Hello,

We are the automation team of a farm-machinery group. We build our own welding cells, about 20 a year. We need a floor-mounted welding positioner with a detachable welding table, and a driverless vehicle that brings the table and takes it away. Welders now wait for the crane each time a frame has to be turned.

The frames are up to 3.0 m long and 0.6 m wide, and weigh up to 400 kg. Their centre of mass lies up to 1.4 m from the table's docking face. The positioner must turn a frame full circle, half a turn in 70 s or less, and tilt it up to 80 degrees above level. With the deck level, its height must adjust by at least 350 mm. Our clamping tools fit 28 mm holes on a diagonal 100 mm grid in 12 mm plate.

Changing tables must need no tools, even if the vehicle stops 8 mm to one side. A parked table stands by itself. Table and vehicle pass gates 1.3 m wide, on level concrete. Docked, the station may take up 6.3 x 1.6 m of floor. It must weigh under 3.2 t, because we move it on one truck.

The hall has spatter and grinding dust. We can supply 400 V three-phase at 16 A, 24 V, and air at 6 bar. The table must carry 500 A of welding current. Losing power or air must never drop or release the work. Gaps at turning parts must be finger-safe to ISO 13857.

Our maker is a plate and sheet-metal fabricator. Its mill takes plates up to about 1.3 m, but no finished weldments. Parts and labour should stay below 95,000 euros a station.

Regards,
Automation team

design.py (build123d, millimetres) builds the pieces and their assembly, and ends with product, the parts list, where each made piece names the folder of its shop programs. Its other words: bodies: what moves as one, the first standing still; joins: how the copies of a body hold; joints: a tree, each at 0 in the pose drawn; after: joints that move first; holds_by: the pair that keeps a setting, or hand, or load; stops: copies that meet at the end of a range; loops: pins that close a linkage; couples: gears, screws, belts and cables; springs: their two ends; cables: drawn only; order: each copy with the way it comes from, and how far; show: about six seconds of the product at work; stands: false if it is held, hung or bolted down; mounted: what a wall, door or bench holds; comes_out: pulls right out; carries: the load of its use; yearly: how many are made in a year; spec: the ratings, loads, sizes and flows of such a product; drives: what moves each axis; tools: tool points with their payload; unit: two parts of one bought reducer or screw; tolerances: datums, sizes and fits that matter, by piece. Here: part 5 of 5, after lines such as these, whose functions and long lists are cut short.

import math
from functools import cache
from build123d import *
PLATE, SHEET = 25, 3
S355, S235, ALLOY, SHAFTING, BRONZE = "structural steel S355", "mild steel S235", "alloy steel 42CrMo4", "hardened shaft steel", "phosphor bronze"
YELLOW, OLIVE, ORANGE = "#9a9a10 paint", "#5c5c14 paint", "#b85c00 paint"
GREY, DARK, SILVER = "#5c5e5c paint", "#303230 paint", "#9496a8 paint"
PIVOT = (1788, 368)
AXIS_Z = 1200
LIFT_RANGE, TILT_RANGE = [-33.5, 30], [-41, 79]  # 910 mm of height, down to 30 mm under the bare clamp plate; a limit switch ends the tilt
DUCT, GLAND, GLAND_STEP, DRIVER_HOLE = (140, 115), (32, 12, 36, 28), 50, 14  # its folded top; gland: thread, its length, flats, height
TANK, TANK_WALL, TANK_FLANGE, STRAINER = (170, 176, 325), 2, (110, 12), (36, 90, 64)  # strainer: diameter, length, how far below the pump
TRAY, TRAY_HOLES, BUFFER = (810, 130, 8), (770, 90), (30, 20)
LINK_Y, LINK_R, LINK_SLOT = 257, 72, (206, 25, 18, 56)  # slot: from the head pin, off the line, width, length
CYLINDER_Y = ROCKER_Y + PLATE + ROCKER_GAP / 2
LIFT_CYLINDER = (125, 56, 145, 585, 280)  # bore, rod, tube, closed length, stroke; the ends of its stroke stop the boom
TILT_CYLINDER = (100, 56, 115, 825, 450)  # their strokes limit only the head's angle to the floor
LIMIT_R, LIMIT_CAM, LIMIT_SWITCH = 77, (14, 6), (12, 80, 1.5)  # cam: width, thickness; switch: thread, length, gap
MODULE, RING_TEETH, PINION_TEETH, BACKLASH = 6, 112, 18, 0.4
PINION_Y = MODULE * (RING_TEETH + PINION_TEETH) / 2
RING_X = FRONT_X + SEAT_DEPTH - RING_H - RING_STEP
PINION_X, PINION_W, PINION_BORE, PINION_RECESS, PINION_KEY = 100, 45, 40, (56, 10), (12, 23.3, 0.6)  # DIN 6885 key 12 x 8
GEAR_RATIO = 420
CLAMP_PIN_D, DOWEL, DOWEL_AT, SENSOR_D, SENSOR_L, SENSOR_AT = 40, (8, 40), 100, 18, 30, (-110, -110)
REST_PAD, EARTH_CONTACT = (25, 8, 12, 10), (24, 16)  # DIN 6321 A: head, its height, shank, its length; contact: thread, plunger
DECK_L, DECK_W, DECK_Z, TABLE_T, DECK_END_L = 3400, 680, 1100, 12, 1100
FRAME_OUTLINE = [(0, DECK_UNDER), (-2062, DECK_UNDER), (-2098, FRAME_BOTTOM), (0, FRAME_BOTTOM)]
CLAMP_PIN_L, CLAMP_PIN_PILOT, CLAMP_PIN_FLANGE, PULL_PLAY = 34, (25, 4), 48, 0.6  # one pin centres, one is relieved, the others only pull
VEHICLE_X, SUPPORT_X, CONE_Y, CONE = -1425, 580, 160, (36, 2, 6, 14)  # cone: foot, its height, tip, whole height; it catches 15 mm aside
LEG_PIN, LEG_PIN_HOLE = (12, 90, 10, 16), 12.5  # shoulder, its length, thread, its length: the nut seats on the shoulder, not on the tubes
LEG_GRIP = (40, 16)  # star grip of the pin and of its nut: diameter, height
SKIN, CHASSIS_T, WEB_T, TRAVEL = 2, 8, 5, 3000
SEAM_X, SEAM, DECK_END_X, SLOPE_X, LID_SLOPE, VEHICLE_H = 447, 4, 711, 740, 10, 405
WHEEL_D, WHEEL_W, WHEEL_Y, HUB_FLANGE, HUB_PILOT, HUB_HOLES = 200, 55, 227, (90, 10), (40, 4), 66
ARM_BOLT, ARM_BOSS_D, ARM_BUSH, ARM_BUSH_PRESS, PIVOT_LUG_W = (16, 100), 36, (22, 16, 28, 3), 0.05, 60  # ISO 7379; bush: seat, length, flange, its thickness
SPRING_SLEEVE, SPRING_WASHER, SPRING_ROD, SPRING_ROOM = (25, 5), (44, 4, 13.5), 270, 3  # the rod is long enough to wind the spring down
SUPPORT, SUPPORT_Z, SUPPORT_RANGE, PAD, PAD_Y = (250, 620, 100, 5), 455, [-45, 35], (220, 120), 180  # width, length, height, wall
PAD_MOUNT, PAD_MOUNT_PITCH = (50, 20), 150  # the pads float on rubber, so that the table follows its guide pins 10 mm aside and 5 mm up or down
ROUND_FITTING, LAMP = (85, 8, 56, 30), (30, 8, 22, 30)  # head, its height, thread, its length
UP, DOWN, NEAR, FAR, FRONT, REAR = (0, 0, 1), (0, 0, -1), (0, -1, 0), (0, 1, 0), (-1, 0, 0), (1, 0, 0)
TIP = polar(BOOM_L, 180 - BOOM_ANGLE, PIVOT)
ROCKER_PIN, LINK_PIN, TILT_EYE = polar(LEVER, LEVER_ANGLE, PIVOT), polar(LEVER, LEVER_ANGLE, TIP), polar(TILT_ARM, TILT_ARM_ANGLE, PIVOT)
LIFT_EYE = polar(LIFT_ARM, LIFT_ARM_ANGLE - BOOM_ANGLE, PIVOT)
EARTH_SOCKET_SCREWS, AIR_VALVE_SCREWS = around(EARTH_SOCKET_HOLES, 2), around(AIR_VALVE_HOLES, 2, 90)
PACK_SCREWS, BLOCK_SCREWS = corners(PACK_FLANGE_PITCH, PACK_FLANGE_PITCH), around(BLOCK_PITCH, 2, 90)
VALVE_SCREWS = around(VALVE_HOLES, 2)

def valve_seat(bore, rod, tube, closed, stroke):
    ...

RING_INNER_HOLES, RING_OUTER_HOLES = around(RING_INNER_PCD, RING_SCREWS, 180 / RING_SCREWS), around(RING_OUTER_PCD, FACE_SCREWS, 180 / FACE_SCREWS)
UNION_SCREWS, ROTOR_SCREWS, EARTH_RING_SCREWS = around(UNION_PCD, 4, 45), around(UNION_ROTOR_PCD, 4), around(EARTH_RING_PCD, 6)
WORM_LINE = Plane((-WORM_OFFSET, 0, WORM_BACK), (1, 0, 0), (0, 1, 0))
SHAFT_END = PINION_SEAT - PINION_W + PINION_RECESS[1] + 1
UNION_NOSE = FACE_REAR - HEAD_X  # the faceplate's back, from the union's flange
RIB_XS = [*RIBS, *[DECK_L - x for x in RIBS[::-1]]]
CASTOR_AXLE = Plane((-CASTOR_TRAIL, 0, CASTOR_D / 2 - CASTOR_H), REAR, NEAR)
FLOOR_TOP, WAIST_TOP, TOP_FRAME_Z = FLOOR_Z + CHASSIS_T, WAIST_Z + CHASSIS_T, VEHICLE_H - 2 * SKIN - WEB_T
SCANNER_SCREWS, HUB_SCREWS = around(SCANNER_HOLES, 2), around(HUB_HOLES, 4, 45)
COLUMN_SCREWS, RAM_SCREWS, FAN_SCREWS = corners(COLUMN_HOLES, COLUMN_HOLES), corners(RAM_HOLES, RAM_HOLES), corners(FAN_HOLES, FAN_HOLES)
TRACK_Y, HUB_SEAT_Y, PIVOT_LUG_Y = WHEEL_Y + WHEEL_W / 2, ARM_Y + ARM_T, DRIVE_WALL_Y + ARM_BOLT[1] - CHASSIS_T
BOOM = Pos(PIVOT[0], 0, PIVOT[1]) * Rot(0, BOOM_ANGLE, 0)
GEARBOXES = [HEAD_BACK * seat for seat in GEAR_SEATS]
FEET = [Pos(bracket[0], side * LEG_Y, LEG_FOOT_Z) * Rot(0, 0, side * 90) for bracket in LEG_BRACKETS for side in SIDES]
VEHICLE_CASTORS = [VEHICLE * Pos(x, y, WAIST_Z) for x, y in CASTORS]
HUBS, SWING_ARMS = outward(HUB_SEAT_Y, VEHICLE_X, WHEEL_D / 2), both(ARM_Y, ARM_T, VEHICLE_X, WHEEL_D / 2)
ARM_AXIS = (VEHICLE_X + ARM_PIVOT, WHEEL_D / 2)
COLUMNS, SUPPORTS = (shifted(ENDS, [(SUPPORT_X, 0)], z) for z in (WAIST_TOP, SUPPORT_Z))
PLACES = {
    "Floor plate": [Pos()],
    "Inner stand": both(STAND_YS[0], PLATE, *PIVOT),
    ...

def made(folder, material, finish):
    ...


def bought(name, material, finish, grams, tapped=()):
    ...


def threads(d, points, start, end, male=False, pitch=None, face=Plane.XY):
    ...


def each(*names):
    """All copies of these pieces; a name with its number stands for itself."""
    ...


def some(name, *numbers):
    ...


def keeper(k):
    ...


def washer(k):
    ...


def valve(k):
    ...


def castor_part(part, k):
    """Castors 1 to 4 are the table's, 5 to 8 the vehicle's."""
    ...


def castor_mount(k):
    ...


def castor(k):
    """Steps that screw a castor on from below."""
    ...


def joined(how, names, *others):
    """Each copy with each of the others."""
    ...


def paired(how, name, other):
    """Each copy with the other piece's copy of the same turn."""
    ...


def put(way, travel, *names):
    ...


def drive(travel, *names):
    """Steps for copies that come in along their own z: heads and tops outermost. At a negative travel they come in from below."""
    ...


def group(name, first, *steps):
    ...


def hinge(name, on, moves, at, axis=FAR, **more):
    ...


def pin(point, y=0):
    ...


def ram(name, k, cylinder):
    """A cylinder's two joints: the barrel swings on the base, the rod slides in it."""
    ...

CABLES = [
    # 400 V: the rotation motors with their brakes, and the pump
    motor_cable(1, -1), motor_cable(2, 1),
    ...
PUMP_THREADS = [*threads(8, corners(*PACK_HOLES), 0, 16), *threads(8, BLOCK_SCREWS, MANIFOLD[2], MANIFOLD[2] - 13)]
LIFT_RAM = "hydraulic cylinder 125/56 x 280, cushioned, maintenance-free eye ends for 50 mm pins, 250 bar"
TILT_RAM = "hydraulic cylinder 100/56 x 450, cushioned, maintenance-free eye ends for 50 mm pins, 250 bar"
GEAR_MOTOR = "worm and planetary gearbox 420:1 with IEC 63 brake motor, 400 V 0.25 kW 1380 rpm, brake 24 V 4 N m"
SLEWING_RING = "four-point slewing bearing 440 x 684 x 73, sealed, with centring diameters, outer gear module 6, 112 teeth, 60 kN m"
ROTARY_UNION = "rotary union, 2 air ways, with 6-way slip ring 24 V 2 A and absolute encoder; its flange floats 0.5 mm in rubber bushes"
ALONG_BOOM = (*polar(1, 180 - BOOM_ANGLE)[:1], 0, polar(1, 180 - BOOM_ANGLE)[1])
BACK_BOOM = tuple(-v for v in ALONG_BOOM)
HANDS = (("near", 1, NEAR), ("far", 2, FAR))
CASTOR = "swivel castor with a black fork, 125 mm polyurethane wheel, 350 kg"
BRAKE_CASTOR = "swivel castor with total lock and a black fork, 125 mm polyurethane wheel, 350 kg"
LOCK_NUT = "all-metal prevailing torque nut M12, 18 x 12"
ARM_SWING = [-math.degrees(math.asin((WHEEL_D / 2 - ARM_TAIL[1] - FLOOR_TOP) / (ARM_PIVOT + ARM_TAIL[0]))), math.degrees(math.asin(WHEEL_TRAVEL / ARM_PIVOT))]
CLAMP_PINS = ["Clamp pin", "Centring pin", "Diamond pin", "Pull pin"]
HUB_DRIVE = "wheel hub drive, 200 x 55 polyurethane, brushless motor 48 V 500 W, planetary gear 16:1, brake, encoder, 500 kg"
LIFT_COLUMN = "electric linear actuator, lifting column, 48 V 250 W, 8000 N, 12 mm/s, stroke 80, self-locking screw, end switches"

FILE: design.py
TABLE = ["End plate", *CLAMP_PINS, "Clamp pin screw", "Pull pin screw", "Rest pad", "Guide pin", "End screw", "End dowel", "Top bar",
         "End bar", "Side frame", "Nose girder", "Cross bar", "Nose bar", "Frame screw", "Saddle", "Deck rib", "End deck", "Middle deck",
         "Front cheek", "Rear cheek", "Front back plate", "Rear back plate", "Leg seat", "Leg bracket screw", "Front leg", "Rear leg", "Leg plug", "Leg screw", "Leg foot", "Leg post",
         "Leg sleeve", "Leg pin", "Leg nut", "Leg stop screw"]
VEHICLE_BODY = ["Chassis floor", "Waist plate", "Top frame", "Drive wall", "Lower web", "Upper web", "Skirt lug", "Chassis cable bush", "Lift column", "Column screw", "Battery",
                "Pivot lug", "Arm bolt", "Arm nut", "Wheel spring", "Spring sleeve", "Spring washer", "Spring rod", "Spring nut",
                "Vehicle controller", "Case screw", "Charging contacts", "Contact screw", "Scanner", "Scanner screw", "Fan panel", "Inlet panel", "Left corner panel", "Right corner panel",
                "Fan", "Fan screw", "Sounder", "Charging socket", "Fitting nut", "Halt button", "Vehicle stop button", "Button contacts", "Signal lamp", "Lamp nut", "End panel", "End rib",
                "Rib screw", "Skirt", "Skirt washer", "Skirt screw", "Left corner skirt", "Right corner skirt", "End band", "Band frame", "Band cap", "Bumper", "Bumper screw", "Band screw",
                "Middle lid", "Lid handle", "Handle screw", "Handle nut", "Lift deck", "End lid", "Lid screw"]
VEHICLE_ENDS = (("front", 1, FRONT), ("rear", 2, REAR))
LEGS = [(2 * j + k, name, k, way) for j, name in enumerate(("Front", "Rear")) for _, k, way in HANDS]
CORNER_PANELS = [("Left corner panel-1", NEAR, "Halt button-1", 1, 1), ("Left corner panel-2", FAR, "Vehicle stop button-1", 3, 2),
                 ("Right corner panel-1", FAR, "Vehicle stop button-2", 4, 3), ("Right corner panel-2", NEAR, "Halt button-2", 2, 4)]  # panel, side, button, its contacts, lamp
LOWERED = {f"{end} support": SUPPORT_RANGE[0] for end, _, _ in VEHICLE_ENDS}
AWAY = {**LOWERED, "travel": TRAVEL}
WORMS = [at * Location(WORM_LINE) for at in GEARBOXES]

product = {
    "name": "Three-axis boom positioner with welding table and transport vehicle",
    "yearly": 20,
    "pieces": {
        "Floor plate": made("floor_plate", S355, GREY),
        "Inner stand": made("inner_stand", S355, DARK),
        "Outer stand": made("outer_stand", S355, DARK),
        "Lug": made("lug", S355, DARK),
        "Prop foot": made("prop_foot", S355, DARK),
        "Service prop": made("service_prop", S355, GREY),
        "Prop screw": {"bought": "ISO4762 M16x35"},
        "Hood top": made("hood_top", S235, GREY),
        "Outer wall": made("outer_wall", S235, GREY),
        "Hatch wall": made("hatch_wall", S235, GREY),
        "Hatch": made("hatch", S235, GREY),
        "Hatch screw": {"bought": "ISO7380 M4x8"},
        "Pendant": bought("hand pendant with emergency stop, 2 NC, six hold-to-run buttons and a coiled lead of 8 m, 24 V", "ABS", "yellow plastic", 650),
        "Pendant magnet": {"bought": "MAGNET 25x5"},
        "Spark filter": bought("spark filter, knitted steel wire in a perforated steel frame, 250 x 100 x 12", "steel", "zinc steel", 450),
        "Filter magnet": {"bought": "MAGNET 25x5"},
        "Inner wall": made("inner_wall", S235, GREY),
        "Rear wall": made("rear_wall", S235, GREY),
        "Hood foot": made("hood_foot", S235, GREY),
        "Hood screw": {"bought": "ISO7380 M8x20"},
        "Connector panel": made("connector_panel", S235, GREY),
        "Panel screw": {"bought": "ISO4762 M8x16"},
        "Earth screw": {"bought": "ISO4762 M8x16", "finish": "zinc steel"},
        "Earth lug": bought("ring cable lug DIN 46234, 8-6", "copper", "copper", 2),
        "Cable gland": bought("cable gland M32 x 1.5 with strain relief, insert to suit one or two cables", "PA6", "black plastic", 24, threads(GLAND[0], [(0, 0)], 0, -GLAND[1], male=True, pitch=1.5)),
        "Gland nut": bought("gland lock nut M32 x 1.5", "PA6", "black plastic", 5, threads(GLAND[0], [(0, 0)], 0, 7, pitch=1.5)),
        "Socket": bought("panel socket, size 16B, 40 contacts, 500 V 16 A, keyed", "aluminium", "grey paint", 220),
        "Earth socket": bought("welding cable panel socket, 13 mm bayonet, 500 A", "brass", "black plastic", 180),
        "Socket screw": {"bought": "ISO4762 M4x8"},
        "Stop button": bought("emergency stop button 22 mm, 40 mm head, twist release", "PA6", "red plastic", 28, threads(22, [(0, 0)], 0, -13, male=True, pitch=1.5)),
        "Stop contacts": bought("contact block with fixing ring, 2 NC, 24 V 3 A", "PA6", "black plastic", 30, threads(22, [(0, 0)], 0, -13, pitch=1.5)),
        "Air valve": bought("air valve unit G1/8, 8 bar, coils 24 V 2 W: two monitored 3/2 valves in series, and one normally open 3/2 valve with check valve and pressure switch",
                            "aluminium", "black plastic", 420, threads(4, AIR_VALVE_SCREWS, 0, -12)),
        "Air valve screw": {"bought": "ISO4762 M4x12"},
        "Standoff": {"bought": "STANDOFF M3x12"},
        "Valve board": made("valve_board", "FR4", "green plastic"),
        "Board screw": {"bought": "ISO4762 M3x6"},
        "Rubber mount": bought("rubber mount, type B, 30 x 20, M8", "steel", "black rubber", 45, threads(8, [(0, 0)], 0, -20, male=True) + threads(8, [(0, 0)], BUFFER[1], BUFFER[1] - 10)),
        "Pump tray": made("pump_tray", S235, DARK),
        "Tray screw": {"bought": "ISO4762 M8x16"},
        "Pump screw": {"bought": "ISO4762 M8x20"},
        "Pump": bought("gear pump 1.5 ccm on a manifold, with relief valve 250 bar and suction strainer", "aluminium", "aluminium", 6500, PUMP_THREADS),
        "Oil tank": bought("oil tank 9 l with filler breather, sight glass, and level and temperature switch 24 V", "steel", "black paint", 5800, threads(8, PACK_SCREWS, 0, TANK_FLANGE[1])),
        "Pump motor": bought("three-phase pump motor 400 V 2.2 kW 2850 rpm", "aluminium", "blue paint", 17000),
        "Pack screw": {"bought": "ISO4762 M8x100"},
        "Valve block": bought("valve block with bypass compensator and two 4/3 proportional valves, size 6, coils 24 V 30 W", "steel", "black paint", 7500),
        "Block screw": {"bought": "ISO4762 M8x70"},
        "Lift barrel": bought(LIFT_RAM, "steel", "black paint", 26000, threads(8, VALVE_SCREWS, 0, -13, face=Plane(valve_seat(*LIFT_CYLINDER)))),
        "Lift rod": bought(LIFT_RAM, "steel", "chrome", 16000),
        "Tilt barrel": bought(TILT_RAM, "steel", "black paint", 22000, threads(8, VALVE_SCREWS, 0, -13, face=Plane(valve_seat(*TILT_CYLINDER)))),
        "Tilt rod": bought(TILT_RAM, "steel", "chrome", 18000),
        "Holding valve": bought("dual counterbalance valve, flanged, G3/8, 350 bar", "steel", "zinc steel", 1300),
        "Valve screw": {"bought": "ISO4762 M8x50"},
        "Main shaft": made("main_shaft", SHAFTING, "steel"),
        "Shaft spacer": made("shaft_spacer", S355, "blackened steel"),
        "Anchor pin": made("anchor_pin", ALLOY, "blackened steel"),
        "Eye pin": made("eye_pin", ALLOY, "blackened steel"),
        "Link stud": made("link_stud", S355, "steel"),
        "Keeper": made("keeper", S235, "zinc steel"),
        "Keeper screw": {"bought": "ISO10642 M6x20"},
        "Grease nipple": bought("flush grease nipple DIN 3405 A, M8 x 1", "steel", "zinc steel", 3, threads(8, [(0, 0)], 0, -6.5, male=True, pitch=1)),
        "Grease fitting": bought("tube fitting for a 4 mm grease line, M8 x 1", "steel", "zinc steel", 8, threads(8, [(0, 0)], 0, -6.5, male=True, pitch=1)),
        "Remote nipple": bought("panel grease nipple for a 4 mm line, M8 x 1", "steel", "zinc steel", 7, threads(8, [(0, 0)], 0, -16, male=True, pitch=1)),
        "Beam": made("beam", S355, YELLOW),
        "Fork plate": made("fork_plate", S355, YELLOW),
        "Heel plate": made("heel_plate", S355, YELLOW),
        "Heel hub": made("heel_hub", S355, YELLOW),
        "Torque tube": made("torque_tube", S355, YELLOW),
        "Tie tube": made("tie_tube", S355, YELLOW),
        "Boom cable bush": bought("cable bush for a 25 mm hole, ribbed, push fit", "PA6", "black plastic", 2),
        "Lift lever": made("lift_lever", S355, YELLOW),
        "Prop lug": made("prop_lug", S355, YELLOW),
        "Boom bush": made("boom_bush", BRONZE, "bronze"),
        "Tilt pin": made("tilt_pin", ALLOY, "blackened steel"),
        "Fork cap": made("fork_cap", S235, YELLOW),
        "Cap screw": {"bought": "ISO10642 M6x20", "finish": YELLOW},
        "Encoder": bought("absolute magnetic encoder, contactless, 14 bit, 24 V, M12 plug", "aluminium", "black anodised", 160),
        "Encoder screw": {"bought": "ISO4762 M6x12"},
        "Encoder magnet": {"bought": "MAGNET 10x3"},
        "Encoder bracket": made("encoder_bracket", S235, YELLOW),
        "Bracket screw": {"bought": "ISO4762 M6x16"},
        "Limit cam": made("limit_cam", S235, YELLOW),
        "Limit switch": bought("fail-safe inductive proximity switch M12 x 1, two channels, 24 V", "brass", "nickel", 35, threads(LIMIT_SWITCH[0], [(0, 0)], 0, -LIMIT_SWITCH[1], male=True, pitch=1)),
        "Rocker crank": made("rocker_crank", S355, DARK),
        "Rocker arm": made("rocker_arm", S355, DARK),
        "Rocker hub": made("rocker_hub", S355, DARK),
        "Rocker bush": made("boom_bush", BRONZE, "bronze"),
        "Link": made("link", S355, YELLOW),
        "Link bush": made("link_bush", BRONZE, "bronze"),
        "Link shaft": made("link_shaft", ALLOY, "steel"),
        "Link sleeve": made("link_sleeve", S355, YELLOW),
        "Link washer": made("link_washer", S235, YELLOW),
        "Washer screw": {"bought": "ISO10642 M6x20", "finish": YELLOW},
        "Head side": made("head_side", S355, YELLOW),
        "Head tube": made("head_tube", S355, YELLOW),
        "Head bush": made("head_bush", BRONZE, "bronze"),
        "Head cable bush": bought("cable bush for a 25 mm hole, ribbed, push fit", "PA6", "black plastic", 2),
        "Front plate": made("front_plate", S355, YELLOW),
        "Front screw": {"bought": "ISO4762 M12x40"},
        "Front dowel": {"bought": "ISO2338 8x40"},
        "Side cover": made("side_cover", S235, YELLOW),
        "Cover screw": {"bought": "ISO10642 M6x20", "finish": YELLOW},
        "Cover tab": made("cover_tab", S235, YELLOW),
        "Guard face": made("guard_face", S235, YELLOW),
        "Ring guard": made("ring_guard", S235, YELLOW),
        "Pinion guard": made("pinion_guard", S235, YELLOW),
        "Guard post": made("guard_post", S235, YELLOW),
        "Guard screw": {"bought": "ISO4762 M8x45", "finish": YELLOW},
        "Gearbox": bought(GEAR_MOTOR, "cast iron", YELLOW, 14000),
        "Gearbox output": bought(GEAR_MOTOR, "steel", "steel", 2600, threads(10, [(0, 0)], SHAFT_END, SHAFT_END + 24)),
        "Rotation motor": bought(GEAR_MOTOR, "aluminium", "black paint", 6000),
        "Motor rotor": bought(GEAR_MOTOR, "steel", "steel", 2000),
        "Gearbox screw": {"bought": "ISO4762 M12x40"},
        "Pinion": made("pinion", "case-hardening steel 16MnCr5", "steel"),
        "Pinion washer": made("pinion_washer", S235, "zinc steel"),
        "Pinion screw": {"bought": "ISO7380 M10x20"},
        "Inner ring": bought(SLEWING_RING, "steel", "blackened steel", 40000),
        "Geared ring": bought(SLEWING_RING, "steel", "blackened steel", 50000, threads(16, RING_OUTER_HOLES, 0, 32)),
        "Ring screw": {"bought": "ISO4762 M16x70"},
        "Union stator": bought(ROTARY_UNION, "aluminium", YELLOW, 2400),
        "Union rotor": bought(ROTARY_UNION, "steel", "steel", 1500, threads(6, ROTOR_SCREWS, UNION_NOSE, UNION_NOSE + 10)),
        "Union screw": {"bought": "ISO4762 M6x25"},
        "Earth brush": bought("sprung earth brush, copper-graphite, 300 A, in an insulating flanged holder", "phenolic laminate", "brown plastic", 450),
        "Brush screw": {"bought": "ISO4762 M6x25"},
        "Faceplate": made("faceplate", S355, "zinc steel"),
        "Face screw": {"bought": "ISO4762 M16x35"},
        "Rotor screw": {"bought": "ISO10642 M6x40"},
        "Earth ring": made("earth_ring", "copper", "copper"),
        "Earth ring screw": {"bought": "ISO10642 M6x20"},
        "Dowel": {"bought": "ISO2338 8x40"},
        "Clamp plate": made("clamp_plate", S355, "zinc steel"),
        "Clamp plate screw": {"bought": "ISO4762 M16x30"},
        "Clamp": bought("zero-point clamp module, size 138, spring-locked, opens at 6 bar, 8 kN, 28 kN boosted, self-locking slides with open and locked switches 24 V", "stainless steel", "stainless steel", 2900),
        "Clamp screw": {"bought": "ISO4762 M8x16"},
        "Table sensor": bought("inductive proximity switch M18 x 1, flush, with a side lead, 24 V", "brass", "nickel", 45, threads(SENSOR_D, [(0, 0)], 0, -SENSOR_L, male=True, pitch=1)),
        "Earth contact": bought("sprung earth contact M24 x 1.5, 300 A, 5 mm stroke", "copper", "copper", 90, threads(EARTH_CONTACT[0], [(0, 0)], 0, 1 - PLATE, male=True, pitch=1.5)),
        "Guide bush": bought("hardened plain bush DIN 179 A, 32 x 25", "steel", "steel", 195),
        "End plate": made("end_plate", S355, SILVER),
        "Clamp pin": bought("zero-point pull pin, size 40, M16, hardened", "stainless steel", "stainless steel", 220, threads(16, [(0, 0)], -CLAMP_PIN_PILOT[1], 26)),
        "Clamp pin screw": bought("countersunk socket screw ISO 10642 M16 x 45, 10.9", "steel", "blackened steel", 83, threads(16, [(0, 0)], -10, -45, male=True)),
        "Centring pin": bought("zero-point centring pin, size 40, for M12, hardened", "stainless steel", "stainless steel", 230),
        "Diamond pin": bought("zero-point diamond pin, size 40, for M12, hardened", "stainless steel", "stainless steel", 220),
        "Pull pin": bought("zero-point pull pin, size 40, for M12, hardened", "stainless steel", "stainless steel", 220),
        "Pull pin screw": {"bought": "ISO4762 M12x45"},
        "Rest pad": bought("hardened rest pad DIN 6321 A, 25 x 8", "steel", "steel", 39),
        "Guide pin": made("guide_pin", ALLOY, "blackened steel"),
        "End screw": {"bought": "ISO4762 M12x40"},
        "End dowel": {"bought": "ISO2338 8x40"},
        "Top bar": made("top_bar", S355, SILVER),
        "End bar": made("end_bar", S355, SILVER),
        "Side frame": made("side_frame", S355, SILVER),
        "Nose girder": made("nose_girder", S355, SILVER),
        "Cross bar": made("cross_bar", S355, SILVER),
        "Nose bar": made("nose_bar", S355, SILVER),
        "Frame screw": {"bought": "ISO4762 M12x30"},
        "Saddle": made("saddle", S355, SILVER),
        "Deck rib": made("deck_rib", S355, SILVER),
        "End deck": made("end_deck", S355, "steel"),
        "Middle deck": made("middle_deck", S355, "steel"),
        "Front cheek": made("front_cheek", S355, SILVER),
        "Rear cheek": made("rear_cheek", S355, SILVER),
        "Front back plate": made("front_back_plate", S355, SILVER),
        "Rear back plate": made("rear_back_plate", S355, SILVER),
        "Leg seat": made("leg_seat", S355, SILVER),
        "Leg bracket screw": {"bought": "ISO4762 M12x20"},
        "Front leg": made("front_leg", S235, YELLOW),
        "Rear leg": made("rear_leg", S235, YELLOW),
        "Leg plug": made("leg_plug", S235, YELLOW),
        "Leg screw": {"bought": "ISO4762 M16x30"},
        "Leg foot": made("leg_foot", S235, OLIVE),
        "Leg post": made("leg_post", S235, OLIVE),
        "Leg sleeve": made("leg_sleeve", S235, OLIVE),
        "Leg pin": bought("shoulder screw with steel star grip, 12 x 90, M10", "steel", "zinc steel", 220, threads(LEG_PIN[2], [(0, 0)], -LEG_PIN[1], -LEG_PIN[1] - LEG_PIN[3], male=True)),
        "Leg nut": bought("steel star-grip nut M10, 40 x 16", "steel", "zinc steel", 120, threads(LEG_PIN[2], [(0, 0)], 0, LEG_GRIP[1])),
        "Leg stop screw": {"bought": "ISO7380 M6x10", "finish": YELLOW},
        "Brake castor plate": bought(BRAKE_CASTOR, "steel", "blackened steel", 304),
        "Brake castor fork": bought(BRAKE_CASTOR, "steel", "blackened steel", 560),
        "Brake castor wheel": bought(BRAKE_CASTOR, "rubber", "grey", 358),
        "Castor plate": bought(CASTOR, "steel", "blackened steel", 304),
        "Castor fork": bought(CASTOR, "steel", "blackened steel", 430),
        "Castor wheel": bought(CASTOR, "rubber", "grey", 358),
        "Castor screw": {"bought": "ISO4762 M8x12"},
        "Chassis floor": made("chassis_floor", S235, DARK),
        "Waist plate": made("waist_plate", S235, DARK),
        "Top frame": made("top_frame", S235, DARK),
        "Drive wall": made("drive_wall", S235, DARK),
        "Pivot lug": made("pivot_lug", S235, DARK),
        "Lower web": made("lower_web", S235, DARK),
        "Upper web": made("upper_web", S235, DARK),
        "Skirt lug": made("skirt_lug", S235, DARK),
        "Chassis cable bush": bought("cable bush for a 25 mm hole, ribbed, push fit", "PA6", "black plastic", 2),
        "Hub motor": bought(HUB_DRIVE, "steel", "blackened steel", 4800, threads(8, HUB_SCREWS, 0, HUB_FLANGE[1])),
        "Drive wheel": bought(HUB_DRIVE, "aluminium", "dark grey rubber", 3200),
        "Hub screw": {"bought": "ISO4762 M8x25"},
        "Swing arm": made("swing_arm", S355, DARK),
        "Arm boss": made("arm_boss", S355, DARK),
        "Arm bush": bought("flanged sintered bronze bush 16 x 22, oil-filled", "sintered bronze", "bronze", 28),
        "Arm bolt": bought("socket shoulder screw ISO 7379, 16 x 100, M12", "steel", "blackened steel", 210, threads(12, [(0, 0)], -ARM_BOLT[1], -ARM_BOLT[1] - 18, male=True)),
        "Arm nut": bought(LOCK_NUT, "steel", "zinc steel", 16, threads(12, [(0, 0)], 0, 12)),
        "Spring seat": made("spring_seat", S355, DARK),
        "Wheel spring": made("wheel_spring", "spring steel", "steel"),
        "Spring sleeve": made("spring_sleeve", S235, "zinc steel"),
        "Spring washer": bought("washer DIN 440 R for M12, 44 x 4", "steel", "zinc steel", 43),
        "Spring rod": {"bought": "ROD M12x270"},
        "Spring nut": bought(LOCK_NUT, "steel", "zinc steel", 16, threads(12, [(0, 0)], 0, 12)),
        "Lift column": bought(LIFT_COLUMN, "aluminium", "black anodised", 5000),
        "Column ram": bought(LIFT_COLUMN, "aluminium", "black anodised", 9000, threads(10, RAM_SCREWS, SUPPORT_Z - WAIST_TOP, SUPPORT_Z - WAIST_TOP - 20)),
        "Column screw": {"bought": "ISO4762 M8x20"},
        "Battery": bought("lithium iron phosphate battery 48 V 50 Ah, 100 A, with protection board, thermistor and fuse", "steel", "black paint", 25000),
        "Vehicle controller": bought("vehicle controller 48 V, four motor drivers 25 A, safety relay, radio, 24 V 8 A converter", "aluminium", "aluminium", 7000),
        "Case screw": {"bought": "ISO4762 M6x12"},
        "Charging contacts": bought("charging contact plate, 2 poles, 60 V 60 A", "PA6", "black plastic", 450),
        "Contact screw": {"bought": "ISO4762 M6x16"},
        "Scanner": bought("safety laser scanner, 275 degrees, 24 V 4 W", "aluminium", "black plastic", 670, threads(6, SCANNER_SCREWS, 0, 12)),
        "Scanner screw": {"bought": "ISO10642 M6x16"},
        "Fan panel": made("fan_panel", S235, GREY),
        "Inlet panel": made("inlet_panel", S235, GREY),
        "Left corner panel": made("left_corner_panel", S235, GREY),
        "Right corner panel": made("right_corner_panel", S235, GREY),
        "Fan": bought("axial fan 120 x 120 x 38 with threaded inserts, 24 V 7 W", "PBT", "black plastic", 300, threads(4, FAN_SCREWS, 0, -12)),
        "Fan screw": {"bought": "ISO7380 M4x10", "finish": "blackened steel"},
        "Sounder": bought("panel sounder, 85 mm, 24 V 1 W", "ABS", "black plastic", 110, threads(ROUND_FITTING[2], [(0, 0)], 0, -ROUND_FITTING[3], male=True, pitch=2)),
        "Charging socket": bought("panel charging socket with cap, 85 mm, 60 V 50 A", "PA6", "black plastic", 160, threads(ROUND_FITTING[2], [(0, 0)], 0, -ROUND_FITTING[3], male=True, pitch=2)),
        "Fitting nut": bought("panel nut M56 x 2", "PA6", "black plastic", 16, threads(ROUND_FITTING[2], [(0, 0)], 0, 8, pitch=2)),
        "Halt button": bought("stop button 22 mm, 40 mm head, latching", "PA6", "black plastic", 28, threads(22, [(0, 0)], 0, -13, male=True, pitch=1.5)),
        "Vehicle stop button": bought("emergency stop button 22 mm, 40 mm head, twist release", "PA6", "red plastic", 28, threads(22, [(0, 0)], 0, -13, male=True, pitch=1.5)),
        "Button contacts": bought("contact block with fixing ring, 2 NC, 24 V 3 A", "PA6", "black plastic", 30, threads(22, [(0, 0)], 0, -13, pitch=1.5)),
        "Signal lamp": bought("panel indicator lamp 22 mm, LED, 24 V 0.5 W", "PC", "dark grey plastic", 18, threads(LAMP[2], [(0, 0)], 0, -LAMP[3], male=True, pitch=1.5)),
        "Lamp nut": bought("panel nut M22 x 1.5", "PA6", "black plastic", 2, threads(LAMP[2], [(0, 0)], 0, 6, pitch=1.5)),
        "End panel": made("end_panel", S235, ORANGE),
        "End rib": made("end_rib", S235, ORANGE),
        "Rib screw": {"bought": "ISO4762 M6x16"},
        "Skirt": made("skirt", S235, ORANGE),
        "Skirt washer": bought("large or penny washer ISO7093 M10, 30 x 2.5, zinc steel", "steel", "blackened steel", 12),
        "Skirt screw": {"bought": "ISO7380 M10x20", "finish": "blackened steel"},
        "Left corner skirt": made("left_corner_skirt", S235, ORANGE),
        "Right corner skirt": made("right_corner_skirt", S235, ORANGE),
        "End band": made("end_band", S235, ORANGE),
        "Band frame": made("band_frame", S235, ORANGE),
        "Band cap": made("band_cap", S235, ORANGE),
        "Bumper": made("bumper", "aluminium 5052-H32", SILVER),
        "Bumper screw": {"bought": "ISO4762 M6x35"},
        "Band screw": {"bought": "ISO4762 M6x16"},
        "Middle lid": made("middle_lid", S235, GREY),
        "Lid handle": bought("recessed pull, 120 x 42", "ABS", "dark grey plastic", 18),
        "Handle screw": {"bought": "ISO10642 M4x10", "finish": "blackened steel"},
        "Handle nut": {"bought": "ISO4032 M4"},
        "Lift deck": made("lift_deck", S235, SILVER),
        "End lid": made("end_lid", S235, GREY),
        "Lid screw": {"bought": "ISO7380 M4x10", "finish": "blackened steel"},
        "Support": made("support", S355, DARK),
        "Support screw": {"bought": "ISO4762 M10x20"},
        "Pad mount": bought("rubber mount, type B, 50 x 20, M10, 40 Shore A, 450 N/mm, 55 N/mm in shear", "steel", "black rubber", 110,
                            threads(10, [(0, 0)], 0, -10, male=True) + threads(10, [(0, 0)], PAD_MOUNT[1], PAD_MOUNT[1] - 12)),
        "Support pad": made("support_pad", S355, DARK),
        "Pad screw": {"bought": "ISO10642 M10x20"},
        "Locating cone": made("locating_cone", ALLOY, "blackened steel"),
    },
    "bodies": {
        "base": ["Floor plate-1"],
        "boom": each("Beam", "Fork plate", "Heel plate", "Heel hub", "Torque tube", "Tie tube", "Boom cable bush", "Lift lever", "Prop lug", "Boom bush", "Tilt pin", "Fork cap", "Cap screw",
                     "Eye pin-1", *keeper(6), "Encoder-1", *some("Encoder screw", 1, 2), "Encoder magnet-2", "Limit cam", *some("Grease nipple", 3, 4)),
        "head": each("Head side", "Head tube", "Head bush", "Head cable bush", "Front plate", "Side cover", "Cover screw", "Cover tab", "Guard face", "Ring guard", "Pinion guard", "Gearbox",
                     "Rotation motor", "Gearbox screw", "Inner ring", "Ring screw", "Union stator", "Union screw", "Earth brush", "Brush screw", "Link shaft", "Link sleeve",
                     *washer(1), *washer(2), "Encoder bracket", "Bracket screw", "Encoder-2", *some("Encoder screw", 3, 4),
                     "Limit switch", "Front screw", "Front dowel", "Guard post", "Guard screw", *some("Grease nipple", 9, 10)),
        "table": each("Geared ring", "Faceplate", "Face screw", "Union rotor", "Rotor screw", "Earth ring", "Earth ring screw", "Dowel", "Clamp plate", "Clamp plate screw",
                      "Clamp", "Clamp screw", "Table sensor", "Earth contact", "Guide bush", *TABLE, *[copy for k in range(1, 5) for copy in castor_mount(k)]),
        "vehicle": each(*VEHICLE_BODY, *[copy for k in range(5, 9) for copy in castor_mount(k)]),
        **{f"{end} support": [f"Column ram-{k}", f"Support-{k}", *some("Support screw", *range(4 * k - 3, 4 * k + 1)), *some("Support pad", 2 * k - 1, 2 * k), *some("Locating cone", 2 * k - 1, 2 * k),
                              *[copy for name in ("Pad mount", "Pad screw") for copy in some(name, *range(4 * k - 3, 4 * k + 1))]]
           for end, k, _ in VEHICLE_ENDS},
        **{f"castor {part} {k}": [castor_part(part, k)] for k in range(1, 9) for part in ("fork", "wheel")},
        "lift barrel": ["Lift barrel-1", *valve(1)],
        "lift rod": ["Lift rod-1"],
        **{body: copies for hand, k, _ in HANDS for body, copies in {
            f"{hand} rocker": [f"Rocker crank-{k}", f"Rocker arm-{k}", f"Rocker hub-{k}", *some("Rocker bush", k, k + 2), f"Link stud-{k}", f"Eye pin-{k + 1}", *keeper(k + 6), *washer(k + 2)],
            f"{hand} link": [f"Link-{k}", *some("Link bush", k, k + 2)],
            f"{hand} tilt barrel": [f"Tilt barrel-{k}", *valve(k + 1)],
            f"{hand} tilt rod": [f"Tilt rod-{k}"],
            f"{hand} pinion": [f"Pinion-{k}", f"Pinion washer-{k}", f"Pinion screw-{k}", f"Gearbox output-{k}"],
            f"{hand} rotor": [f"Motor rotor-{k}"],
            f"{hand} arm": [f"Swing arm-{k}", f"Arm boss-{k}", *some("Arm bush", k, k + 2), f"Spring seat-{k}", f"Hub motor-{k}", *some("Hub screw", *range(4 * k - 3, 4 * k + 1))],
            f"{hand} wheel": [f"Drive wheel-{k}"],
        }.items()},
    },
    "joins": [
        # MAG welds; the deck is stitched to its ribs and frames. Stands and lugs are bored first, and welded with a mandrel through each line of bores.
        *joined("weld", "Floor plate", "Inner stand", "Outer stand", "Lug", "Prop foot"),
        *joined("weld", "Hood top", "Outer wall", "Hatch wall", "Inner wall", "Rear wall"),
        *[[foot, each("Outer wall", "Hatch wall")[k // 4], "weld"] for k, foot in enumerate(each("Hood foot"))],
        *paired("weld", "Fork plate", "Beam"), *paired("weld", "Heel plate", "Beam"), *paired("weld", "Heel plate", "Heel hub"),
        *joined("weld", "Beam", "Torque tube", "Tie tube"), *joined("weld", "Lift lever", "Torque tube"), *joined("weld", "Prop lug", "Tie tube"),
        *paired("weld", "Rocker crank", "Rocker hub"), *paired("weld", "Rocker arm", "Rocker hub"), *paired("weld", "Link stud", "Rocker crank"),
        *joined("weld", "Head side", "Head tube"), *paired("weld", "Cover tab", "Head side"), *joined("weld", "Limit cam", "Fork cap-3"),
        *joined("weld", "Guard face", "Ring guard", "Pinion guard", "Guard post"),
        *paired("weld", "End bar", "Side frame"), *joined("weld", "Top bar", "Side frame", "End deck-1"),
        *joined("weld", "Nose girder", *some("Cross bar", 1, 2, 3, 4)), *joined("weld", "Saddle", "Side frame"),
        *joined("weld", "Middle deck", "End deck", "Side frame", "Nose girder"), *joined("weld", "End deck-1", "Side frame"), *joined("weld", "End deck-2", "Nose girder"),
        *[[rib, truss, "weld"] for rib, x in zip(each("Deck rib"), RIB_XS) for truss in each("Side frame" if -x > FRAME_OUTLINE[1][0] else "Nose girder")],
        *[[rib, deck, "weld"] for rib, x in zip(each("Deck rib"), RIB_XS)
          for deck, start, end in (("End deck-1", 0, DECK_END_L), ("Middle deck-1", DECK_END_L, DECK_L - DECK_END_L), ("End deck-2", DECK_L - DECK_END_L, DECK_L)) if start <= x <= end],
        *[[cheek, host, "weld"] for n, name, k, _ in LEGS for cheek in some(f"{name} cheek", 2 * k - 1, 2 * k) for host in (f"{name} back plate-{k}", f"Leg seat-{n}")],
        *[[f"Leg plug-{n}", f"{name} leg-{k}", "weld"] for n, name, k, _ in LEGS], *paired("weld", "Leg post", "Leg foot"), *paired("weld", "Leg sleeve", "Leg foot"),
        *joined("weld", "Chassis floor", "Drive wall", "Lower web", "Skirt lug"), *joined("weld", "Waist plate", "Drive wall", "Lower web", "Upper web"), *joined("weld", "Top frame", "Upper web"),
        *paired("weld", "End rib", "End panel"), *paired("weld", "Band cap", "End band"),
        *[join for name in ("End band", "Left corner skirt", "Right corner skirt") for join in paired("weld", name, "Band frame")],
        *joined("weld", "Pivot lug", "Chassis floor", "Waist plate"), *paired("weld", "Arm boss", "Swing arm"), *paired("weld", "Spring seat", "Swing arm"),
        *paired("press", "Locating cone", "Support pad"), *paired("press", "Arm bush", "Arm boss"),
        *joined("press", "End plate", "Guide pin", "Rest pad"), *joined("press", "Clamp plate", "Guide bush"), *paired("press", "Front dowel", "Head side"),
        *[[dowel, bar, "press"] for dowel, bar in zip(each("End dowel"), each("End bar")[::-1])],
        *joined("glue", "Pendant magnet", "Pendant"), *joined("magnet", "Pendant magnet", "Hatch wall"),
        *paired("glue", "Filter magnet", "Spark filter"), *joined("magnet", "Filter magnet", "Hatch"),
        *[[*pair, "clamp"] for pair in zip(each(*CLAMP_PINS), each("Clamp"))],
        *paired("press", "Boom bush", "Heel plate"), *paired("press", "Head bush", "Head side"), *paired("press", "Link bush", "Link"),
        *[[bush, plate, "press"] for bush, plate in zip(each("Rocker bush"), each("Rocker crank", "Rocker arm"))],
        *[[bush, "Torque tube-1" if k < 8 else "Tie tube-1", "press"] for k, bush in enumerate(each("Boom cable bush"))], *paired("press", "Head cable bush", "Head side"),

        *[[bush, plate, "press"] for bush, plate in zip(each("Chassis cable bush"), each("Chassis floor", "Waist plate", "Waist plate"))],
        *joined("press", "Standoff", "Connector panel"), *joined("press", "Dowel", "Faceplate"),
        ["Encoder magnet-1", "Main shaft-1", "glue"], ["Encoder magnet-2", "Fork cap-3", "glue"],
    ],
    "joints": [
        # Lift and tilt have their whole ranges without the table. With it, the controller keeps table and legs off the floor, and the vehicle must have left.
        hinge("lift", "base", "boom", pin(PIVOT), range=LIFT_RANGE, after=AWAY),
        hinge("tilt", "boom", "head", pin(TIP), range=TILT_RANGE, after={**AWAY, "lift": 11}),
        hinge("rotate", "head", "table", (RING_X, 0, AXIS_Z), REAR, range=[-180, 180], after={**AWAY, "lift": 11}),
        *ram("lift", 0, LIFT_CYLINDER),
        *[joint for hand, k, way in HANDS for joint in (
            hinge(f"{hand} rocker", "base", f"{hand} rocker", pin(PIVOT, way[1] * CYLINDER_Y), range=[-36, 90.5]),
            hinge(f"{hand} link", f"{hand} rocker", f"{hand} link", pin(ROCKER_PIN, way[1] * LINK_Y), range=[-80, 42]),
            *ram(f"{hand} tilt", k, TILT_CYLINDER),
            hinge(f"{hand} pinion", "head", f"{hand} pinion", (PINION_X, way[1] * PINION_Y, AXIS_Z), REAR),
            hinge(f"{hand} rotor", "head", f"{hand} rotor", WORMS[k - 1].position, WORMS[k - 1].z_axis.direction),
        )],
        {"name": "travel", "type": "slide", "on": "base", "moves": "vehicle", "at": [VEHICLE_X, 0, 0], "axis": FRONT, "range": [0, TRAVEL], "after": LOWERED, "comes_out": True,
         "holds_by": ["Hub motor-1", "Drive wheel-1"]},
        # The supports go down at any time, and up only under an undocked table; here the boom lifts the table out of their way
        *[{"name": f"{end} support", "type": "slide", "on": "vehicle", "moves": f"{end} support", "at": list(SUPPORTS[k - 1].position), "axis": UP, "range": SUPPORT_RANGE,
           "after": {"lift": 11}} for end, k, _ in VEHICLE_ENDS],
        # The castors carry the load, and springs press the drive wheels on the floor with 840 to 1450 N each.
        *[joint for hand, k, way in HANDS for joint in (
            hinge(f"{hand} arm", "vehicle", f"{hand} arm", pin(ARM_AXIS, way[1] * TRACK_Y), range=ARM_SWING, holds_by="load"),
            hinge(f"{hand} wheel", f"{hand} arm", f"{hand} wheel", HUBS[k - 1].position),
        )],
        *[joint for k, at in enumerate(FEET + VEHICLE_CASTORS, 1) for joint in (
            hinge(f"castor swivel {k}", "table" if k <= 4 else "vehicle", f"castor fork {k}", at.position, UP),
            hinge(f"castor wheel {k}", f"castor fork {k}", f"castor wheel {k}", (at * Location(CASTOR_AXLE)).position, (at * Location(CASTOR_AXLE)).z_axis.direction),
        )],
    ],
    "stops": [{"joint": f"{hand} arm", "at": end, "between": [f"Swing arm-{k}", plate]} for hand, k, _ in HANDS for end, plate in zip(ARM_SWING, each("Chassis floor", "Waist plate"))],
    "springs": [{"copy": f"Wheel spring-{k}", "from": [f"{hand} arm", list(PLACES["Wheel spring"][k - 1].position)], "to": ["vehicle", list(PLACES["Spring washer"][k - 1].position)]}
                for hand, k, _ in HANDS],
    "loops": [
        {"between": ["lift rod", "boom"], "at": pin(LIFT_EYE), "axis": FAR},
        *[{"between": [f"{hand} link", "head"], "at": pin(LINK_PIN, way[1] * LINK_Y), "axis": FAR} for hand, _, way in HANDS],
        *[{"between": [f"{hand} tilt rod", f"{hand} rocker"], "at": pin(TILT_EYE, way[1] * CYLINDER_Y), "axis": FAR} for hand, _, way in HANDS],
    ],
    "couples": [couple for hand, k, _ in HANDS for couple in (
        {"follows": f"{hand} pinion", "drive": "rotate", "ratio": -RING_TEETH / PINION_TEETH, "between": [f"Pinion-{k}", "Geared ring-1"]},
        {"follows": f"{hand} rotor", "drive": f"{hand} pinion", "ratio": GEAR_RATIO, "between": [f"Motor rotor-{k}", f"Gearbox output-{k}"], "unit": True},
    )],
    "drives": [
        {"joint": "lift", "by": ["Lift barrel-1", "Lift rod-1"], "rated": 47000, "peak": 47000, "speed": 1.5, "brake": True},
        # Two cylinders of 134 kN, on arms of 165 mm or more from 12 degrees below level to 80 above; they hold the head's angle to the floor. One is named for both
        {"joint": "tilt", "by": ["Tilt barrel-1", "Tilt rod-1"], "rated": 44000, "peak": 44000, "speed": 1.4, "brake": True, "with": "lift"},
        # Two motors of 1.73 N m through 2613:1, half of it lost in the worms. One is named for both
        {"joint": "rotate", "by": ["Rotation motor-1", "Motor rotor-1"], "rated": 4500, "peak": 8000, "speed": 3.2, "brake": True},
        *[{"joint": f"{end} support", "by": [f"Lift column-{k}", f"Column ram-{k}"], "rated": 8000, "peak": 10000, "speed": 12, "brake": True} for end, k, _ in VEHICLE_ENDS],
        # 1.6 N m at 3000 rpm through 16:1
        *[{"joint": f"{hand} wheel", "by": [f"Hub motor-{k}", f"Drive wheel-{k}"], "rated": 24, "peak": 70, "speed": 900, "brake": True} for hand, k, _ in HANDS],
    ],
    # Screws that aren't under a lock nut get medium thread locker, except the leg pins, which are undone by hand. Hose fittings, plugs and the M20 anchors are left out
    "order": [
        {"put": ["Floor plate-1"]}, put(UP, 30, "Inner stand", "Outer stand"), put(UP, 30, "Lug", "Prop foot"), *drive(20, "Earth lug", "Earth screw"),
        group("lift cylinder", ["Lift barrel-1", "Lift rod-1"], *drive(60, *valve(1))), put(UP, 200, "@lift cylinder"),
        *drive(110, "Anchor pin-1"), *drive(25, *keeper(3)),
        group("boom", ["Torque tube"], put(NEAR, 140, "Lift lever-1"), put(FAR, 140, "Lift lever-2"), put(NEAR, 30, "Beam-1"), put(FAR, 30, "Tie tube"), put(FAR, 30, "Beam-2"),
              put([-v for v in BOOM.z_axis.direction], 30, "Prop lug"), put(ALONG_BOOM, 150, "Fork plate"), put(BACK_BOOM, 150, "Heel plate"), put(BACK_BOOM, 150, "Heel hub"),
              *drive(-20, "Boom bush"), *drive(10, "Boom cable bush"),
              *drive(20, "Encoder-1", *some("Encoder screw", 1, 2))),
        put(UP, 600, "@boom"),
        *[step for hand, k, way in HANDS for step in (
            group(f"{hand} link", [f"Link-{k}"], *drive(-40, *some("Link bush", k, k + 2))),
            group(f"{hand} rocker", [f"Rocker crank-{k}"], put(way, 30, f"Rocker hub-{k}"), put(way, 30, f"Rocker arm-{k}"), *drive(40, f"Link stud-{k}"), *drive(-20, *some("Rocker bush", k, k + 2)),
                  put([-v for v in way], 45, f"@{hand} link"), *drive(25, *washer(k + 2))),
            group(f"{hand} tilt cylinder", [f"Tilt barrel-{k}", f"Tilt rod-{k}"], *drive(60, *valve(k + 1))),
        )],
        *drive(250, "Eye pin-1"), *drive(25, *keeper(6)),
        *[step for hand, k, way in HANDS for step in (
            put(UP, 200, f"@{hand} tilt cylinder"), *drive(110, f"Anchor pin-{k + 1}"), *drive(25, *keeper(k + 3)),
            put(UP, 600, f"@{hand} rocker"), put(UP, 200, f"Shaft spacer-{k}"), *drive(130, f"Eye pin-{k + 1}"), *drive(25, *keeper(k + 6)),
        )],
        group("near shaft", ["Main shaft-1"], *drive(10, "Encoder magnet-1", "Grease nipple-1", "Grease fitting-1")), group("far shaft", ["Main shaft-2"], *drive(10, "Grease nipple-2", "Grease fitting-2")),
        put(NEAR, 330, "@near shaft"), put(FAR, 330, "@far shaft"), *drive(25, *keeper(1), *keeper(2)),
        *[group(f"{hand} drive", [f"Gearbox-{k}", f"Gearbox output-{k}", f"Rotation motor-{k}", f"Motor rotor-{k}"],
                *drive(50, f"Pinion-{k}", f"Pinion washer-{k}", f"Pinion screw-{k}")) for hand, k, _ in HANDS],
        group("guard", ["Guard face"], *drive(20, "Ring guard", "Pinion guard", "Guard post")),
        group("head", ["Head tube"], put(NEAR, 30, "Head side-1"), put(FAR, 30, "Head side-2"), put(NEAR, 20, "Cover tab-1"), put(FAR, 20, "Cover tab-2"),
              *drive(-20, "Head bush"), *drive(10, "Head cable bush"), put(FRONT, 30, "Front dowel"), put(FRONT, 30, "Front plate"), *drive(55, "Front screw", *some("Grease nipple", 9, 10)),
              put(REAR, 90, "@near drive"), put(REAR, 90, "@far drive"), *drive(45, "Gearbox screw"),
              put(FRONT, 80, "Inner ring", "Geared ring"), *drive(80, "Ring screw"), put(FRONT, 80, "@guard"), *drive(50, "Guard screw"),
              put(REAR, 110, "Union stator", "Union rotor"), *drive(30, "Union screw"), *drive(100, "Earth brush"), *drive(30, "Brush screw"), *drive(25, "Side cover", "Cover screw")),
        put(ALONG_BOOM, 400, "@head"), *drive(80, "Tilt pin"), *drive(25, *some("Grease nipple", 3, 4), *some("Fork cap", 1, 2, 4)),
        group("cam cap", ["Fork cap-3"], *drive(10, "Limit cam", "Encoder magnet-2")), put(FAR, 25, "@cam cap"), *drive(25, "Cap screw"),
        put(DOWN, 120, "Link sleeve"), *drive(580, "Link shaft"), *drive(25, *washer(1), *washer(2)),
        group("tilt encoder", ["Encoder bracket"], *drive(20, "Encoder-2", *some("Encoder screw", 3, 4)), *drive(-90, "Limit switch")), put(FAR, 30, "@tilt encoder"), *drive(25, "Bracket screw"),
        group("faceplate", ["Faceplate"], *drive(25, "Earth ring", "Earth ring screw", "Dowel")), put(FRONT, 30, "@faceplate"), *drive(50, "Face screw", "Rotor screw"),
        group("clamp plate", ["Clamp plate"], *drive(50, "Guide bush", "Clamp", "Clamp screw", "Earth contact"), *drive(-35, "Table sensor")),
        put(FRONT, 30, "@clamp plate"), *drive(50, "Clamp plate screw"),
        *drive(25, "Rubber mount"),
        group("power unit", ["Pump"], *drive(180, "Oil tank"), *drive(110, "Pump motor", "Pack screw", "Valve block", "Block screw"), put(DOWN, 20, "Pump tray"), *drive(25, "Pump screw")),
        put(UP, 300, "@power unit"), *drive(25, "Tray screw"),
        group("panel", ["Connector panel"], *drive(-15, "Standoff"), *drive(20, "Cable gland", "Gland nut"), *drive(25, "Socket", "Earth socket", "Socket screw", "Stop button", "Remote nipple"), *drive(-25, "Stop contacts", "Air valve"),
              *drive(20, "Air valve screw", "Valve board", "Board screw")),
        put(REAR, 100, "@panel"), *drive(25, "Panel screw"),
        group("hood", ["Hood top"], put(DOWN, 30, "Outer wall", "Hatch wall"), put(DOWN, 30, "Inner wall"), put(DOWN, 30, "Rear wall"),
              put(NEAR, 20, *some("Hood foot", 1, 2, 3, 4)), put(FAR, 20, *some("Hood foot", 5, 6, 7, 8))),
        put(UP, 600, "@hood"), *drive(25, "Hood screw"), put(FAR, 20, "Hatch"), put(REAR, 60, "Service prop"), *drive(40, "Hatch screw", "Prop screw"),
        group("pendant", ["Pendant"], *drive(-10, "Pendant magnet")), put(FAR, 20, "@pendant"),
        *[step for k in (1, 2, 3) for step in (
            group(f"filter {k}", [f"Spark filter-{k}"], *drive(-10, *some("Filter magnet", k, k + 3))), put(FAR, 20, f"@filter {k}"),
        )],
        *[step for n, name, k, way in LEGS for step in (
            group(f"foot {n}", [f"Leg foot-{n}"], put(UP, 20, f"Leg post-{n}"), put(UP, 280, f"Leg sleeve-{n}"), *castor(n)),
            group(f"leg {n}", [f"{name} leg-{k}"], put(UP, 30, f"Leg plug-{n}"), put(DOWN, 280, f"@foot {n}"), *drive(115, f"Leg pin-{n}"), *drive(20, f"Leg nut-{n}"), *drive(15, f"Leg stop screw-{n}")),
            group(f"bracket {n}", [f"{name} back plate-{k}"], put(way, 20, *some(f"{name} cheek", 2 * k - 1, 2 * k)), put(DOWN, 20, f"Leg seat-{n}")),
        )],
        group("end plate", ["End plate"], put(REAR, 30, *CLAMP_PINS, "Rest pad", "Guide pin"), *drive(60, "Clamp pin screw", "Pull pin screw")),
        group("table", ["Nose girder-1"], put(FAR, 320, *some("Cross bar", 1, 2, 3, 4)), put(FAR, 20, "Nose bar"), put(FAR, 100, "Nose girder-2"),
              put(NEAR, 20, "Side frame-1"), put(FAR, 20, "Saddle", "Top bar", *some("Cross bar", 5, 6, 7, 8, 9), "End bar-1"), put(FAR, 20, "End bar-2"), put(FAR, 20, "Side frame-2"),
              *drive(35, "Frame screw"), put(UP, 50, "Deck rib"), put(UP, 20, "End deck"), put(UP, 20, "Middle deck"),
              put(REAR, 25, "End dowel"), put(REAR, 30, "@end plate"), *drive(50, "End screw"),
              *[put(way, 20, f"@bracket {n}") for n, _, _, way in LEGS], *drive(25, "Leg bracket screw"), *[put(DOWN, 20, f"@leg {n}") for n, *_ in LEGS], *drive(35, "Leg screw")),
        put(FRONT, 100, "@table"),
        *[step for end, k, way in VEHICLE_ENDS for step in (
            group(f"{end} band", [f"Band frame-{k}"], put(way, 20, f"End band-{k}"), put(UP, 20, f"Band cap-{k}"), put(UP, 100, f"Left corner skirt-{k}", f"Right corner skirt-{k}")),
            group(f"{end} panel", [f"End rib-{k}"], put(way, 20, f"End panel-{k}")),
        )],
        *[group(f"pad {k}", [f"Support pad-{k}"], put(UP, 25, f"Locating cone-{k}")) for k in range(1, 5)],
        *[group(f"{hand} arm", [f"Swing arm-{k}"], put(way, 80, f"Arm boss-{k}", f"Spring seat-{k}"), *drive(20, *some("Arm bush", k, k + 2))) for hand, k, way in HANDS],
        *[group(panel, [panel], *drive(35, button, f"Signal lamp-{lamp}"), *drive(-20, f"Button contacts-{contacts}"), *drive(35, f"Lamp nut-{lamp}"))
          for panel, _, button, contacts, lamp in CORNER_PANELS],
        group("fan panel", ["Fan panel"], *drive(-20, "Fan"), *drive(35, "Fan screw", "Sounder", "Charging socket", "Fitting nut")),
        group("lid", ["Middle lid"], *drive(20, "Lid handle", "Handle screw", "Handle nut")),
        group("vehicle", ["Chassis floor"], put(UP, 50, "Skirt lug", "Drive wall", "Pivot lug"), put(UP, 20, "Lower web"), put(UP, 20, "Waist plate"), put(UP, 20, "Upper web"), put(UP, 20, "Top frame"),
              *drive(10, "Chassis cable bush"),
              *[{"put": [f"@{hand} arm"], "path": [[0, 0, 8], [-PIVOT_LUG_W, 0, 0], [0, way[1] * 160, 0]]} for hand, _, way in HANDS], *drive(125, "Arm bolt"), *drive(20, "Arm nut"),
              *[{"put": [f"Hub motor-{k}", f"Drive wheel-{k}"], "path": [[0, way[1] * (HUB_PILOT[1] + 1), 0], [0, 0, -WHEEL_D]]} for _, k, way in HANDS],
              *[{"put": some("Hub screw", *range(4 * k - 3, 4 * k + 1)), "path": [[0, -way[1] * 60, 0], [0, 0, VEHICLE_H]]} for _, k, way in HANDS],
              put(UP, 110, "Spring sleeve"), put(UP, 140, "Wheel spring"), put(UP, 10, "Spring washer"), put(DOWN, SPRING_ROD, "Spring rod"), *drive(80, "Spring nut"),
              *[step for k in range(5, 9) for step in castor(k)], *[put(way, 150, f"Scanner-{k}") for _, k, way in VEHICLE_ENDS], *drive(20, "Scanner screw"),
              *[put(UP, 300, f"Lift column-{k}", f"Column ram-{k}") for _, k, _ in VEHICLE_ENDS], *drive(25, "Column screw"),
              *drive(350, "Battery", "Vehicle controller"), *drive(20, "Case screw", "Charging contacts", "Contact screw"),
              *[step for end, _, way in VEHICLE_ENDS for step in (put(way, 420, f"@{end} band"), put(way, 60, f"@{end} panel"))],
              put(DOWN, 20, "Bumper"), *drive(40, "Bumper screw", "Band screw", "Rib screw"),
              put(NEAR, 30, "Skirt-1"), put(FAR, 30, "Skirt-2"), *drive(25, "Skirt washer", "Skirt screw"),
              put(NEAR, 60, "@fan panel"), put(FAR, 60, "Inlet panel"), *[put(way, 60, f"@{panel}") for panel, way, *_ in CORNER_PANELS],
              put(UP, 30, "@lid"), put(UP, 80, "Lift deck", "End lid"), *drive(15, "Lid screw"),
              put(UP, 20, "Support"), *drive(110, "Support screw", "Pad mount"), *[put(UP, 20, f"@pad {k}") for k in range(1, 5)], *drive(25, "Pad screw")),
        {"put": ["@vehicle"], "path": [[0, 0, -CONE[3] - 6], [-TRAVEL, 0, 0]]},
    ],
    # Supply, from a cabinet of its own through the two keyed sockets:
    #   400 V 3~ behind a 10 A breaker: a contactor with overload relay for the pump motor (4.6 A); one inverter for each rotation motor (0.8 A), its 24 V brake in the same cable
    #   24 V 6 A through the safety relay: valve board J1 and its fuse; the controller's outputs at J2 switch four oil valve coils (1.25 A, J3 to J6) and two air valve coils (J7, J8)
    #   24 V 0.1 A from the safety controller, past the board: the second of the two release valves. It is on only at docking height, with both supports reporting the table's weight.
    #     Either valve alone vents the release line, and both report their spools. The boost valve (J8) is open without current, and its check valve keeps the air in.
    #   24 V 1 A, sensor bus: the lift and tilt encoders, the tilt limit switch, the tank's switch, the boost pressure switch, the encoder of the rotary union and, through its slip ring,
    #     the table sensor and the clamps' switches. With a table docked, the supports go down and the axes move only while all eight clamps report locked and boosted.
    #   The NC contacts of the stop button and of the pendant, whose lead reaches round the table, drop the safety relay; so do the cell's light curtain and the tilt limit switch.
    #     Pump, inverters and valves go off, brakes and holding valves close, the clamps stay locked and boosted.
    #   Welding earth, 500 A: socket, two insulated brushes, copper ring, zinc-plated faceplate and clamp plate, two sprung contacts, end plate, bare deck.
    #   Protective earth: from the socket to its own screw in the floor plate, and in each motor cable.
    # Vehicle: the 48 V battery (100 A, with its own fuse and protection board) feeds the controller, whose four 25 A drivers run both hub motors, with brakes and encoders, and both lift columns.
    #   Its 24 V 8 A converter feeds scanners, lamps, fans and sounder. Four stop buttons and both scanners drop its safety relay, which cuts the drivers.
    # Oil, 4.3 l/min at up to 250 bar: pump, one 4/3 valve for the lift and one for both tilt cylinders, hoses, holding valves.
    #   The pump runs only while an axis moves, and the compensator spills at 10 bar over the load. The tank's switch stops it at 65 C or at low oil.
    # Air, 6 bar: inlet, valves, rotary union, a Y piece in each of its two ways, and on through both chains of clamps.
    "cables": CABLES,
    "show": [
        {"move": LOWERED, "seconds": 0.5},
        {"move": {"travel": TRAVEL, **{f"{hand} wheel": -math.degrees(TRAVEL / (WHEEL_D / 2)) for hand, _, _ in HANDS}}, "seconds": 1.5},
        {"move": {"lift": 28, "tilt": -28}, "seconds": 1},
        {"move": {"rotate": 180}, "seconds": 1.5},
        {"move": {"rotate": 0, "lift": 10, "tilt": 30}, "seconds": 1.5},
    ],
    "tools": [{"on": "Middle deck-1", "at": [-1400, 0, AXIS_Z], "payload_kg": 400}],
    "carries": [{"on": ["End deck-1", "Middle deck-1"], "newtons": 4000}],
    # The two blanks are clamped face to face, their dowel holes are reamed through both, and they stay a pair.
    "tolerances": {"together": [["Faceplate", "Clamp plate"]]},
    "spec": {"size": [5600, 1400, 1600], "grams": 2700000, "volts": 400, "watts": 2900},
    "stands": False,
    "mounted": ["Floor plate-1"],
}
